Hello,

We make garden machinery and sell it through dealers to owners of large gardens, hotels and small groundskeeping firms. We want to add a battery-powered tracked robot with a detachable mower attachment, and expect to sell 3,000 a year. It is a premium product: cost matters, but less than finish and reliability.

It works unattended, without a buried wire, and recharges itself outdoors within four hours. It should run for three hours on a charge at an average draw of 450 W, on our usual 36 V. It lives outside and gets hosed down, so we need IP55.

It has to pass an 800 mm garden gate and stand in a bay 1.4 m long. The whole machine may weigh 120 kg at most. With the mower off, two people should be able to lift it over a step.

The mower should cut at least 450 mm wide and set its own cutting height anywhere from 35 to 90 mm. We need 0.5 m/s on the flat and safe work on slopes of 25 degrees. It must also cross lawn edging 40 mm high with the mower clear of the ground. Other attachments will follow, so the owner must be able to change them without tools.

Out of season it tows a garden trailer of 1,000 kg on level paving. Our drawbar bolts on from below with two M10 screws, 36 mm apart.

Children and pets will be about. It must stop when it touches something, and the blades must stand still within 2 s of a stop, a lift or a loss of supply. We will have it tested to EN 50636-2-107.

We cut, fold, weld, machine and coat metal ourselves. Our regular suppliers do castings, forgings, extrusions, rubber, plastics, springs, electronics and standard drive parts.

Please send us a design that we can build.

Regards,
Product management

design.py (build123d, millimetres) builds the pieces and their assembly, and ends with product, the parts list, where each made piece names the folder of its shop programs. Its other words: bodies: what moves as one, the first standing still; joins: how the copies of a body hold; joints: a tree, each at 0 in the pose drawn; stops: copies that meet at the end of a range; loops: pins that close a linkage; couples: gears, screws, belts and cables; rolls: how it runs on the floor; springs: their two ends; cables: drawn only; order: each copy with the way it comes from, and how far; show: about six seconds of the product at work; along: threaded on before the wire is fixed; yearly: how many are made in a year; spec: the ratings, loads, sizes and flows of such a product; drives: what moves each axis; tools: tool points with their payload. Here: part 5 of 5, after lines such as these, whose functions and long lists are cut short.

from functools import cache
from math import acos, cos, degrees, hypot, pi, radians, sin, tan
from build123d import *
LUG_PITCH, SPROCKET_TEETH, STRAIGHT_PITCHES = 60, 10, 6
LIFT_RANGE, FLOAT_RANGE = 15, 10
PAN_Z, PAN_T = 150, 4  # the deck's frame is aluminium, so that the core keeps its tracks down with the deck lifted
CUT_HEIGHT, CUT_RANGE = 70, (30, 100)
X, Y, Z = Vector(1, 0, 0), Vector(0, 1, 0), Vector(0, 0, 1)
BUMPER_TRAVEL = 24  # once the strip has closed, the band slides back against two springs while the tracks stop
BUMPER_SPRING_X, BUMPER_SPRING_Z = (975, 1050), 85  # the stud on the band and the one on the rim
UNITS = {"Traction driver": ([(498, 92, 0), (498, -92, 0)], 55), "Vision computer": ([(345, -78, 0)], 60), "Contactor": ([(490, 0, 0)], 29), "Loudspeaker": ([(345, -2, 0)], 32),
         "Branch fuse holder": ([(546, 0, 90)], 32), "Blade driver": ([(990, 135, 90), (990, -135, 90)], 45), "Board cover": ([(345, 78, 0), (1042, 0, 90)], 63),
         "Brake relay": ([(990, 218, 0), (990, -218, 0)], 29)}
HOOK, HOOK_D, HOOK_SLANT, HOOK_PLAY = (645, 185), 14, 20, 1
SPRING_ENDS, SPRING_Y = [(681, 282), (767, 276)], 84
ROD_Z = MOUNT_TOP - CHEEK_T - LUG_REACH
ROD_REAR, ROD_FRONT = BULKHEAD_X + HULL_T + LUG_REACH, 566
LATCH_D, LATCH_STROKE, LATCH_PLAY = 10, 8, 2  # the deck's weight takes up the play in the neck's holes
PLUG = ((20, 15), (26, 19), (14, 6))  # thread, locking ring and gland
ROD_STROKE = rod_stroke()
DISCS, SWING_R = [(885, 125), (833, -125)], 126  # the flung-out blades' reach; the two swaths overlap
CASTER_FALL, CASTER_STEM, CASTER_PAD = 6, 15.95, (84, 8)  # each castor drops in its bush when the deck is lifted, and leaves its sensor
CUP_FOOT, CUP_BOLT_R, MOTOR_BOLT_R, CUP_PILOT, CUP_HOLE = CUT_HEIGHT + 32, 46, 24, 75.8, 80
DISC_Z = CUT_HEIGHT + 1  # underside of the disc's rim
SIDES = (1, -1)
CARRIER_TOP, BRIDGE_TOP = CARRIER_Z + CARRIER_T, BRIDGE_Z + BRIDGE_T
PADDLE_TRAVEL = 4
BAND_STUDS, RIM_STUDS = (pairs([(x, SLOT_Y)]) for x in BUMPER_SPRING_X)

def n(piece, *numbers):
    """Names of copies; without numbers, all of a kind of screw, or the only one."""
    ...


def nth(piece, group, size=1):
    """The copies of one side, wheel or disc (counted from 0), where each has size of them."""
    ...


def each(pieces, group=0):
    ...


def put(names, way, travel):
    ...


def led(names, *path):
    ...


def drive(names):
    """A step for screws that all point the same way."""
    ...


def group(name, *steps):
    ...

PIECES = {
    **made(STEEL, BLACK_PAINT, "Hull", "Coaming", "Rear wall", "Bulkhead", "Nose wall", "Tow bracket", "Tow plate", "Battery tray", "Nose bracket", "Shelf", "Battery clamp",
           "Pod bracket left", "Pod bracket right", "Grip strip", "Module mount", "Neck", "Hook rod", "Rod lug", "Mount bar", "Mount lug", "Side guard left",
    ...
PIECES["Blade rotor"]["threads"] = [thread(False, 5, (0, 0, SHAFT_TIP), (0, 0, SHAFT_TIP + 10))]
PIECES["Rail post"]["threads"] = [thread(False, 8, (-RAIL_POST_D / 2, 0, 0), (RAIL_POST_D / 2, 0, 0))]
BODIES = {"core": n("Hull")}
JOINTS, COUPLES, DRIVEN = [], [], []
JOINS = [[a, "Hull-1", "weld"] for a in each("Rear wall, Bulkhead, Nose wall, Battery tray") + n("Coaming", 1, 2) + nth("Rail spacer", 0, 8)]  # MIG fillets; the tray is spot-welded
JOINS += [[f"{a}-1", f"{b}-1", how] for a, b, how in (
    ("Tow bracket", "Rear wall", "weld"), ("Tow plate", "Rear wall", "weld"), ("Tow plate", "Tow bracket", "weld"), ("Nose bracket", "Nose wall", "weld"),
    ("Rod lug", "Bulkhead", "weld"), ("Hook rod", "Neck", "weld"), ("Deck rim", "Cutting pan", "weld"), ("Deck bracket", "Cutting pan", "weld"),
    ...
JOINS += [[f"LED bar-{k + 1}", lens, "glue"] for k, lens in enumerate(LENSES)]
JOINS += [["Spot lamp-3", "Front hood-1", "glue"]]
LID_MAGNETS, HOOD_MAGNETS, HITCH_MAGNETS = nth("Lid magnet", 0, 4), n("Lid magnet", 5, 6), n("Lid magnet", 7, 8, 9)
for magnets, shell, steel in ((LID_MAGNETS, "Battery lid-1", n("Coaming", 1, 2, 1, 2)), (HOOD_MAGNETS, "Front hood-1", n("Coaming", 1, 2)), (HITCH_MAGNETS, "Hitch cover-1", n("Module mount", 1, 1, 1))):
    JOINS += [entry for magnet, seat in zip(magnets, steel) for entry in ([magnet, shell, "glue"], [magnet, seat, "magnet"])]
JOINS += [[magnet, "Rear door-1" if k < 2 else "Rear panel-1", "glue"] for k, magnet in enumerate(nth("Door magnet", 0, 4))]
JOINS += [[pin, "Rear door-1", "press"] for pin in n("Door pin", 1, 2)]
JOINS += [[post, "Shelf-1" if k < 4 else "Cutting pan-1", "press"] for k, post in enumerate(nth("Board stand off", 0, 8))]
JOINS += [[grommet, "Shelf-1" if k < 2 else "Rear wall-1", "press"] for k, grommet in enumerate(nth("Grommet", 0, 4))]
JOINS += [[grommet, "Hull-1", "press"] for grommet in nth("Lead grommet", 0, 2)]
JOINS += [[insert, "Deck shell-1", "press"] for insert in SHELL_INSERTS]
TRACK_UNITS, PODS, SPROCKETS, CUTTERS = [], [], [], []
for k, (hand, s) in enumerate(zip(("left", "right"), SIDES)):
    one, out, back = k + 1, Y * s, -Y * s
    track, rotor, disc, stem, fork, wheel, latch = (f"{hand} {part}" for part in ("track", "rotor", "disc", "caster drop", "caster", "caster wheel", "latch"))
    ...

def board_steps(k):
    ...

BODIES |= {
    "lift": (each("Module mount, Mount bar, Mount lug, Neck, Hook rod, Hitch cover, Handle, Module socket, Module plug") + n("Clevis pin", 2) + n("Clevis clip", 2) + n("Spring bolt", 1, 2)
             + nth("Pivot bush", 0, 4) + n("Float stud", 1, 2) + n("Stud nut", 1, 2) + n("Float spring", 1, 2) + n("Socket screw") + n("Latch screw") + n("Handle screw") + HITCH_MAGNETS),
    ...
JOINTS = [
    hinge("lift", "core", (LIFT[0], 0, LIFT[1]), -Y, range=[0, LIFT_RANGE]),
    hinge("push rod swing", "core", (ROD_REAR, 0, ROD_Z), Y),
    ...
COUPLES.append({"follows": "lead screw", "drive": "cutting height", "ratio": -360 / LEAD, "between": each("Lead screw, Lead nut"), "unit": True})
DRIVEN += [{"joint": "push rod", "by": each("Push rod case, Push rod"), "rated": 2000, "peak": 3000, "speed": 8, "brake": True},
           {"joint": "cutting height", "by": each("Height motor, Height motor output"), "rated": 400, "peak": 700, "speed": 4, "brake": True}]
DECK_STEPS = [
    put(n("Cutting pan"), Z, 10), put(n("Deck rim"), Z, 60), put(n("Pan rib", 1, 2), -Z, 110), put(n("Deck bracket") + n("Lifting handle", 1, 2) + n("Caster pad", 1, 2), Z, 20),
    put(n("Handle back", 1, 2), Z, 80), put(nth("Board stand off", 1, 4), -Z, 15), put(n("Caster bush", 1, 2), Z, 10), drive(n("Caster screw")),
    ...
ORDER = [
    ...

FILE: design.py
    drive(n("Shelf screw", 1, 2)), drive(n("Shelf screw", 3, 4)), put(n("Shelf nut", 1, 2), -Y, 15), put(n("Shelf nut", 3, 4), Y, 15), *board_steps(0), put(n("Blanking plug", 1, 2), Z, 12),
    put(n("Traction driver", 1, 2) + each("Vision computer, Contactor, Loudspeaker, Branch fuse holder"), Z, 160), drive(n("Core unit screw")),
    put(each("Push rod case, Push rod"), Z, 70), put(n("Clevis pin", 1), Y, 30), put(n("Clevis clip", 1), Z, 15),
    group("mount", put(n("Module mount"), Z, 10), put(n("Mount lug"), -Z, 20), put(n("Mount bar"), -Z, 110), put(n("Pivot bush", 1), Y, 10), put(n("Pivot bush", 2), -Y, 10)), put(["@mount"], X, 90),
    put(n("Pivot pin", 1), Y, 19), put(n("Pivot pin", 2), -Y, 19), put(n("Pivot clip", 1, 2), X, 20), put(n("Clevis pin", 2), Y, 30), put(n("Clevis clip", 2), -Z, 15),
    put(n("Module socket"), X, 120), drive(n("Socket screw")), put(n("Handle"), Z, 30), drive(n("Handle screw")),
    put(["Spring bolt-1", "Latch bolt left-1"], Y, 50), put(["Spring bolt-2", "Latch bolt right-1"], -Y, 50), drive(n("Latch screw", 1, 2)), drive(n("Latch screw", 3, 4)),
    put(n("Side panel left"), Y, 10), put(n("Side panel right"), -Y, 10), drive(nth("Side panel screw", 0, 3)), drive(nth("Side panel screw", 1, 3)),
    *PODS, group("front hood", put(n("Front hood"), Z, 10), put(HOOD_MAGNETS, -Z, 8), put(each("Hood strip left, Hood strip right") + n("Spot lamp", 3), Z, 25), put(n("LED bar", 1), -Y, 10), put(n("LED bar", 2), Y, 10),
          put(n("Beacon"), Z, 15), drive(n("Beacon screw"))),
    put(["@front hood"], Z, 150), drive(n("Hood screw", 1)), drive(n("Hood screw", 2)),
    put(n("Hood cap"), Z, 20), drive(n("Cap screw")), put(each("Stop switch, Stop plunger"), Z, 40), put(n("Stop switch nut"), -Z, 30),
    put(n("Fuse holder") + n("Grommet", 3, 4), -X, 20), drive(n("Fuse screw")),
    group("rear panel", put(n("Rear panel"), Z, 10), put(each("Rear lamp left, Rear lamp right"), -X, 15), put(n("Rear bar") + n("Camera", 1, 2), X, 15), put(n("LED bar", 3, 4, 5), X, 10),
          put(each("Key switch, Key barrel"), -X, 35), put(n("Charge socket"), -X, 35), put(n("Panel nut", 1, 2), X, 30), put(n("Door magnet", 3, 4), X, 10),
          group("rear door", put(n("Rear door"), Z, 10), put(n("Door magnet", 1, 2), X, 10)), put(["@rear door"], -X, 15),
          *[led(n("Door pin", k + 1), -Y * s * 40, -Z * 15, X * 60) for k, s in enumerate(SIDES)]),
    put(["@rear panel"], -X, 130), drive(n("Rear panel screw")),
    put(n("Stop paddle"), Z, 40), *SPROCKETS,
    group("deck", *DECK_STEPS),
    {**led(["@deck"], (38, 0, 38 * tan(radians(HOOK_SLANT))), X * 60), "aside": {"Latch bolt left-1": [0, LATCH_STROKE, 0], "Latch bolt right-1": [0, -LATCH_STROKE, 0]}},
    led(n("Module plug"), X * (PLUG[0][1] + 1), Z * 130),
    group("hitch cover", put(n("Hitch cover"), Z, 10), put(HITCH_MAGNETS, -Z, 8)), led(["@hitch cover"], Z * 16, X * 12, Z * 200),
    put(n("Battery"), Z, 340), led(n("Battery clamp"), Z * 4, -X * 12, Z * 120), drive(n("Clamp screw")),
    group("lid", put(n("Battery lid"), Z, 10), put(LID_MAGNETS, -Z, 8)), put(["@lid"], Z, 100)]


def lead(d, finish, body, *items):
    """A cable through corners that are rounded to 3.5 diameters; where the body changes, it hangs free over both bends."""
    corners = []
    for item in items:
        if isinstance(item, str):
            body = item
        else:
            corners.append((body, Vector(item)))
    ways = [(b - a).normalized() for (_, a), (_, b) in zip(corners, corners[1:])]
    through = [(*corners[0], ways[0])]
    for k, (body, corner) in enumerate(corners[1:-1], 1):
        run = 3.5 * d * tan(radians(ways[k - 1].get_angle(ways[k])) / 2)
        through += [(body, corner + way * reach, way) for way, reach, (other, _) in ((ways[k - 1], -run, corners[k - 1]), (ways[k], run, corners[k + 1])) if other == body]
    through.append((*corners[-1], ways[-1]))
    return {"d": d, "finish": finish, "through": [[body, [round(v, 2) for v in spot], [round(v, 4) for v in way]] for body, spot, way in through]}


def blade_leads(k):
    """From a blade motor up through the carrier and in a slack bow down to its brake relay; from there to its driver."""
    (x, y), (driver_x, driver_y, _), (relay_x, relay_y, _) = DISCS[k], UNITS["Blade driver"][0][k], UNITS["Brake relay"][0][k]
    x, top, relay, s = x + 12, CARRIER_TOP + 30, PAN_Z + 30, SIDES[k]
    return [lead(6, MOTOR, "cutting height", (x, y, CUP_FOOT + 77), (x, y, top), "float", (driver_x - 18, driver_y + s * 25, top - 4),
                 (relay_x - 16, relay_y - s * 8, relay + 28), (relay_x - 16, relay_y - s * 8, relay)),
            lead(6, MOTOR, "float", (relay_x + 4, relay_y + s * 8, relay), (relay_x + 4, relay_y + s * 8, relay + 23), (driver_x - 4, driver_y + s * 30, relay + 23),
                 (driver_x - 4, driver_y + s * 30, PAN_Z + 26))]

# Rails. Battery, 36 V 48 Ah, charged at 42 V 14 A by the receiver under the hull, or through the socket behind the rear door.
#   36 V, 60 A fuse, contactor (6 mm2): two traction drivers (30 A peak each) and the two branch fuses.
#   36 V, 30 A branch fuse, module socket (4 mm2): two blade drivers (15 A peak each) and the deck board, whose H-bridge (limited to 0.64 A, 5 A fuse) drives the height motor.
#   36 V, 5 A branch fuse (1 mm2): the push rod, which has its own controller.
#   36 V, the battery's 5 A output, through the key switch: the core board, which stays on after a stop. With the key off the contactor is open and nothing draws current.
#   12 V 3 A from each board: computer (5 V to the cameras and antennas; it drives the loudspeaker), contactor coil, lamps, sensors. 3.3 V: controller, Hall encoder.
# Each traction driver has its motor's phases, brake and encoder; each blade driver its motor's phases and Hall sensors in one cable. CAN joins boards, drivers, push rod and computer.
# The stop switch lies in series with the contactor's coil, so it cuts tracks, blades, push rod and height motor, and the brakes fall in.
# Both relays' coils lie in the deck board's stop loop, behind the two lift sensors in parallel: they drop out when both castors fall, on a stop, and when the plug is pulled.
PLUS, MINUS, MOTOR, SIGNAL, SHEATH = "red rubber", "blue rubber", "orange rubber", "grey rubber", "black rubber"
CABLES = [
    lead(5, PLUS, "core", (102, -48, 307), (82, -48, 307), (82, -48, 240), (82, -3, 240), (46, 0, 240), (46, 0, 177)),  # battery to fuse
    lead(5, PLUS, "core", (46, 0, 153), (46, 0, 133), (89, 0, 133), (89, 0, 237), (89, -129, 237), (479, -129, 237), (479, -10, 237),
         (479, -10, 217)),  # fuse to contactor
    lead(5, MINUS, "core", (102, -88, 307), (82, -88, 307), (82, -88, 259), (82, -129, 259), (536, -129, 259), (536, -112, 214), (536, -112, 207)),  # battery to right traction driver
    lead(5, PLUS, "core", (501, 12, 217), (501, 12, 237), (536, 72, 237), (536, 72, 207)),  # contactor to left traction driver
    lead(5, PLUS, "core", (501, -12, 217), (501, -12, 237), (536, -72, 237), (536, -72, 207)),  # contactor to right traction driver
    lead(5, MINUS, "core", (536, -92, 207), (536, -92, 227), (511, 0, 227), (536, 92, 227), (536, 92, 207)),  # return between the traction drivers
    lead(4, PLUS, "core", (501, 0, 217), (501, 0, 234), (546, 0, 234), (546, 0, 199)),  # contactor to branch fuses
    lead(4, PLUS, "lift", (542, 45, 280), (524, 45, 280), "core", (524, 17, 272), (546, 17, 262), (546, 17, 199)),  # module socket to its fuse
    lead(3, PLUS, "push rod swing", (340, 64, 278), (340, 77, 278), "core", (471, 77, 250), (471, -17, 250), (546, -17, 250), (546, -17, 199)),  # push rod to its fuse
    lead(4, MINUS, "lift", (542, 59, 280), (521, 59, 280), "core", (536, 112, 265), (536, 112, 207)),  # module socket to left traction driver
    lead(6, SHEATH, "core", (385, 0, 76), (385, 0, 101), (255, 0, 101), (255, -121, 101), (255, -121, 248), (76, -121, 248), (76, -61, 248),
         (76, -61, 307), (102, -61, 307)),  # charging receiver to battery
    lead(4, SHEATH, "core", (102, -74, 307), (86, -74, 307), (86, -74, 128), (86, -7, 128), (38, -7, 128), (38, -48, 128), (38, -65.3, 145.3)),  # battery to key switch
    lead(4, SHEATH, "core", (40, -62.5, 152), (40, -46, 152), (40, -36, 139), (40, -6, 139), (78, -6, 139), (78, 132, 139), (78, 132, 242), (315, 132, 242), (315, 105, 235.6),
         (315, 105, 184.6)),  # key switch to core board
    lead(5, SHEATH, "core", (36, 65.3, 145.3), (36, 48, 128), (36, 7.5, 128), (72, 7.5, 128), (72, -54.3, 128), (72, -54.3, 307), (102, -54.3, 307)),  # charging socket to battery
    lead(7, MOTOR, "core", (459, 100, 207), (459, 100, 234), (485, 130, 234), (521, 130, 218), (521, 41, 218), (440, 41, 218), (440, 41, 153)),  # left motor phases
    lead(4, SHEATH, "core", (459, 68, 207), (459, 68, 225), (459, 32, 225), (445, 32, 162), (445, -7, 162), (335, -7, 162), (335, -7, 114),
         (335, 14, 114)),  # left brake
    lead(4, SIGNAL, "core", (459, 82, 207), (459, 82, 224), (445, 35, 224), (445, 35, 163), (312, 50, 163), (312, 50, 136)),  # left encoder
    lead(7, MOTOR, "core", (459, -100, 207), (459, -100, 234), (459, -41, 234), (432, -41, 162), (432, -41, 153)),  # right motor phases
    lead(4, SHEATH, "core", (459, -68, 207), (459, -68, 228), (459, -28, 228), (430, -28, 165), (375, -28, 165), (375, 3, 114), (335, 3, 114),
         (335, -14, 114)),  # right brake
    lead(4, SIGNAL, "core", (459, -82, 207), (459, -82, 224), (431, -45, 224), (431, -45, 159), (312, -50, 159), (312, -50, 136)),  # right encoder
    lead(4, SHEATH, "push rod swing", (352, 64, 278), (352, 85, 278), "core", (469, 68, 278), (469, 68, 207)),  # return and CAN, push rod to left traction driver
    lead(4, SIGNAL, "core", (355, 105, 184.6), (355, 105, 228.6), (355, -42, 229), (387, -42, 229), (387, -42, 209)),  # core board to computer
    lead(4, SIGNAL, "core", (375, 105, 184.6), (375, 105, 228.6), (459, 116, 229), (459, 116, 207)),  # CAN, core board to left traction driver
    lead(4, SIGNAL, "core", (469, 116, 207), (469, 116, 224), (469, -116, 224), (469, -116, 207)),  # CAN, between the traction drivers
    lead(4, SIGNAL, "lift", (542, 47, 291), (525, 47, 291), "core", (525, 35, 221), (525, -116, 221), (459, -116, 225), (459, -116, 207)),  # CAN, module socket to right traction driver
    lead(4, SIGNAL, "lift", (542, 57, 291), (522, 57, 291), "core", (522, 57, 228), (387, 57, 228), (387, -54, 228), (387, -54, 209)),  # camera link, module socket to computer
    lead(4, SHEATH, "core", (315, 51, 184.6), (315, 51, 233.6), (309, 129, 234), (72, 129, 234), (72, 11, 234), (38, 0, 234), (38, 0, 269)),  # core board to stop switch
    lead(4, SHEATH, "core", (335, 51, 184.6), (335, 51, 247.6), (335, 10, 248), (479, 10, 248), (479, 10, 217)),  # core board to contactor coil
    lead(4, SHEATH, "core", (355, 51, 184.6), (355, 51, 233), (389, 51, 223), (389, 132, 223), (389, 132, 368), (507.3, 120.6, 368.3),
         (507.3, 138.6, 368.8)),  # core board to left hood strip
    lead(3, SHEATH, "core", (467.3, 138.7, 367.9), (467.3, 125.7, 367.6), (467, 126, 290), (467, 202, 290), (399, 201.9, 307), (399, 215.9, 307)),  # left hood strip to left spot lamp
    lead(3, SHEATH, "core", (494.3, 138.7, 368.5), (494.3, 123.7, 368.1), (480, 124, 363), (323, 124, 363), (323, 2, 363), (323, 2, 376)),  # left hood strip to beacon
    lead(3, SHEATH, "core", (480.3, 138.7, 368.2), (480.3, 124.7, 367.8), (494, 122, 385), (494.3, -135.7, 368.4), (494.3, -138.7, 368.5)),  # left to right hood strip
    lead(3, SHEATH, "core", (507.3, -138.6, 368.8), (507.3, -125.6, 368.5), (486, -126, 290), (486, -195, 290), (399, -194.9, 307),
         (399, -215.9, 307)),  # right hood strip to right spot lamp
    lead(3, SHEATH, "core", (467.3, -138.7, 367.9), (467.3, -124.7, 367.5), (70, -125, 336), (70, -125, 228), (70, -6, 228), (22.5, -6, 217),
         (18.5, -6, 217)),  # right hood strip to rear bar
    lead(3, SHEATH, "core", (18.5, 20, 217), (54.5, 20, 217), (54, 153, 241), (79, 153, 241), (79.4, 153.2, 267.3), (67.8, 162.7, 267.3)),  # rear bar to left rear lamp
    lead(3, SHEATH, "core", (18.5, -20, 217), (54.5, -20, 217), (54, -154, 242), (78, -154, 242), (77.8, -154.4, 267.3), (67.8, -162.7, 267.3)),  # rear bar to right rear lamp
    lead(4, SIGNAL, "core", (375, 51, 184.6), (375, 51, 228.6), (375, 83, 229), (375, 83, 286), (421, 83, 286), (421, 168, 286), (390, 168, 286.2),
         (390, 168, 324.2)),  # core board to left pod button
    lead(3, SIGNAL, "core", (390, 163, 324.2), (390, 163, 290.2), (450, 163, 290), (450, -1, 297), (450, -166, 289), (390, -166, 289.2),
         (390, -166, 324.2)),  # left to right pod button
    lead(4, SIGNAL, "core", (387, -66, 209), (387, -66, 233), (387, 132, 233), (435, 132, 233), (435, 132, 286), (435, 202.5, 307),
         (435, 208.5, 307)),  # left side camera
    lead(3, SHEATH, "core", (387, -80, 209), (387, -80, 244), (387, 130, 244), (414, 130, 244), (414, 130, 287), (414, 160, 287), (361, 160, 287),
         (361, 196, 287), (361, 196, 339)),  # left satellite antenna
    lead(3, SIGNAL, "core", (303, -66, 209), (303, -66, 223), (303, -116, 223), (72, -116, 223), (72, -2, 223), (48, -2, 223), (48, 31, 223),
         (48, 31, 249), (28, 31, 249)),  # left rear camera
    lead(4, SIGNAL, "core", (387, -112, 209), (387, -112, 280), (435, -112, 280), (435, -202.5, 307), (435, -208.5, 307)),  # right side camera
    lead(3, SHEATH, "core", (387, -98, 209), (387, -98, 286), (414, -98, 286), (414, -196, 286), (361, -196, 286), (361, -196, 339)),  # right satellite antenna
    lead(3, SIGNAL, "core", (303, -90, 209), (303, -90, 220), (288, -129, 231), (73, -129, 231), (73, -9, 231), (49, -9, 231), (49, -31, 249),
         (28, -31, 249)),  # right rear camera
    lead(3, SIGNAL, "core", (303, -44, 209), (303, -44, 222), (261, -44, 222), (261, -2, 222), (261, -2, 186), (320, -2, 186)),  # loudspeaker
    lead(3, SHEATH, "core", (303, -112, 209), (303, -112, 254), (137, -120, 254), (137, -158, 254), (137, -158, 269)),  # whip antenna
    lead(8, MOTOR, "lift", (606, 54, 283), (630, 54, 283), (680, 12, 283), (735, 54, 283), "float", (735, 54, 224), (757, 97, 224), (831, 97, 251), (976, 105, 251), (976, 105, 176)),  # module plug to left blade driver
    lead(4, SIGNAL, "lift", (606, 48, 288), (628, 48, 288), (680, 2, 292), (748, 48, 288), "float", (748, 48, 249), (1015, 48, 249), (1015, 30, 203.6), (1015, 30, 159.6)),  # module plug to deck board
    lead(4, SIGNAL, "lift", (606, 55, 290), (628, 55, 290), (680, 9, 293), (757, 55, 290), "float", (757, 55, 254), (1134, 28, 254), (1165.4, 28, 243), (1174.4, 28, 243)),  # module plug to left front camera
    lead(3, SIGNAL, "float", (1174.4, 37, 243), (1136.4, 37, 243), (1136.4, -32, 243), (1174.4, -32, 243)),  # left to right front camera
    lead(6, MOTOR, "float", (990, 105, 176), (990, 105, 200), (990, -105, 200), (990, -105, 176)),  # supply between the blade drivers
    lead(4, SHEATH, "float", (1005, -105, 176), (1005, -105, 204), (1015, -30, 203.6), (1015, -30, 159.6)),  # right blade driver to deck board
    lead(4, SIGNAL, "float", (1015, 10, 159.6), (1015, 10, 212), (1005, 34, 212), (1007, 105, 212), (1005, 105, 176)),  # CAN, deck board to left blade driver
    lead(4, SIGNAL, "float", (1005, 165, 176), (1005, 165, 193), (995, -3, 193), (1005, -165, 193), (1005, -165, 176)),  # CAN, between the blade drivers
    lead(4, SHEATH, "float", (1015, -10, 159.6), (1015, -10, 206.6), (952, -10, 207), (952.5, 0, 351), (878.5, 0, 351)),  # deck board to height motor
    lead(4, SIGNAL, "float", (1069, 37.5, 159.6), (1069, 37.5, 204), (1069, 66, 204), (1069, 66, 160), (812, 66, 160), (812, 186, 155),
         (689.5, 186, 155), (689.5, 186, 72), "bumper", (673, 176, 92), (673, 196, 92)),  # deck board to contact strip, with slack for the bumper's travel
    lead(4, SIGNAL, "float", (1069, -30, 159.6), (1069, -30, 213), (1092, -125.5, 213), (1092, -125.5, 197)),  # deck board's stop loop to right lift sensor
    lead(3, SIGNAL, "float", (1096, -125.5, 197), (1096, -125.5, 210), (1096, 125.5, 210), (1096, 125.5, 197)),  # right to left lift sensor
    lead(3, MINUS, "float", (1092, 125.5, 197), (1092, 125.5, 210), (1005, 150, 210), (1005, 150, 176)),  # the lift sensors' return, to left blade driver
    lead(4, SHEATH, "float", (1069, -10, 159.6), (1069, -10, 219), (1007, -206, 219), (1007, -206, 180)),  # deck board to right brake relay's coil
    lead(3, SHEATH, "float", (1007, -214, 180), (1007, -214, 225), (1007, 214, 225), (1007, 214, 180)),  # right to left brake relay's coil
    lead(4, SHEATH, "float", (1069, 10, 159.6), (1069, 10, 208), (1118, 112.5, 183.5), (1194.2, 112.5, 194.5)),  # deck board to left headlamp
    lead(3, SHEATH, "float", (1194.2, 92.5, 194.3), (1181.3, 92.5, 192.4), (1181.3, -112.5, 192.6), (1194.2, -112.5, 194.5)),  # left to right headlamp
    lead(4, SIGNAL, "float", (1069, 30, 159.6), (1069, 30, 204.6), (953, 23, 205), (953, 23, 313), (922, 23, 313), (922, 23, 297)),  # deck board to home switch
    lead(3, SIGNAL, "float", (926, 23, 297), (926, 23, 309), (925.8, 134, 309), (1003.8, 134, 309)),  # home switch to left ultrasonic sensor
    lead(3, SIGNAL, "float", (1003.8, 124, 309), (986.8, 124, 309), (987, 124, 334), (987, -129, 334), (986.8, -129, 309), (1003.8, -129, 309)),  # left to right ultrasonic sensor
    *blade_leads(0), *blade_leads(1),  # blade motors
]

product = {
    "name": "Tracked mower robot with twin-disc deck",
    "yearly": 3000,
    "pieces": PIECES,
    "bodies": BODIES,
    "joins": JOINS,
    "joints": JOINTS,
    "loops": [{"between": ["push rod", "lift"], "at": [ROD_FRONT, 0, ROD_Z], "axis": [0, 1, 0]}],
    "stops": [{"joint": "float", "at": s * FLOAT_RANGE, "between": ["Float stud-4", "Neck-1"]} for s in SIDES]
    + [{"joint": "cutting height", "at": CUT_RANGE[0] - CUT_HEIGHT, "between": ["Carrier-1", "Stop buffer-1"]},
       {"joint": "cutting height", "at": CUT_RANGE[1] - CUT_HEIGHT, "between": ["Linear bearing-1", "Bridge-1"]},
       {"joint": "stop paddle", "at": -PADDLE_TRAVEL, "between": each("Stop plunger, Stop switch")}]
    + [{"joint": "bumper", "at": at, "between": each("Bumper band, Bumper screw")} for at in (0, -BUMPER_TRAVEL)]
    + [{"joint": f"{hand} caster drop", "at": at, "between": pair} for k, hand in enumerate(("left", "right"))
       for at, pair in ((0, [f"Caster stem-{k + 1}", "Cutting pan-1"]), (-CASTER_FALL, each("Caster washer, Caster bush", k)))],
    "couples": COUPLES,
    "drives": DRIVEN,
    "springs": [{"copy": f"Float spring-{k + 1}", "from": ["lift", [SPRING_ENDS[0][0], s * SPRING_Y, SPRING_ENDS[0][1]]],
                 "to": ["float", [SPRING_ENDS[1][0], s * SPRING_Y, SPRING_ENDS[1][1]]]} for k, s in enumerate(SIDES)]
    + [{"copy": f"Bumper spring-{k + 1}", "from": ["bumper", [*BAND_STUDS[k], BUMPER_SPRING_Z]], "to": ["float", [*RIM_STUDS[k], BUMPER_SPRING_Z]]} for k in (0, 1)],
    "rolls": {"along": [1, 0, 0], "wheels": [["left caster wheel", "Caster wheel-1"], ["right caster wheel", "Caster wheel-2"]]},
    "tools": [{"on": f"Cutting disc-{k + 1}", "at": [*at, DISC_Z], "payload_kg": 0} for k, at in enumerate(DISCS)],
    "cables": CABLES,
    "order": ORDER,
    "show": [{"move": {"cutting height": CUT_RANGE[0] - CUT_HEIGHT, "left disc": 360, "right disc": -360}, "seconds": 1.2},
             {"light": True, "move": {"roll": SPROCKET_TEETH * LUG_PITCH, "left track": 360, "right track": 360, "left disc": 2160, "right disc": -2160}, "seconds": 2.5, "steady": True},
             {"move": {"cutting height": CUT_RANGE[1] - CUT_HEIGHT, "push rod": -ROD_STROKE, "float": -FLOAT_RANGE, "left caster drop": -CASTER_FALL, "right caster drop": -CASTER_FALL},
              "seconds": 1.5},
             {"move": {"cutting height": 0, "push rod": 0, "float": 0, "left caster drop": 0, "right caster drop": 0}, "seconds": 1.2}],
    "spec": {"size": [1270, 686, 508], "grams": 107000, "volts": 36, "watts": 450, "run_hours": 3, "ip": 55, "use": "outdoor"},
}
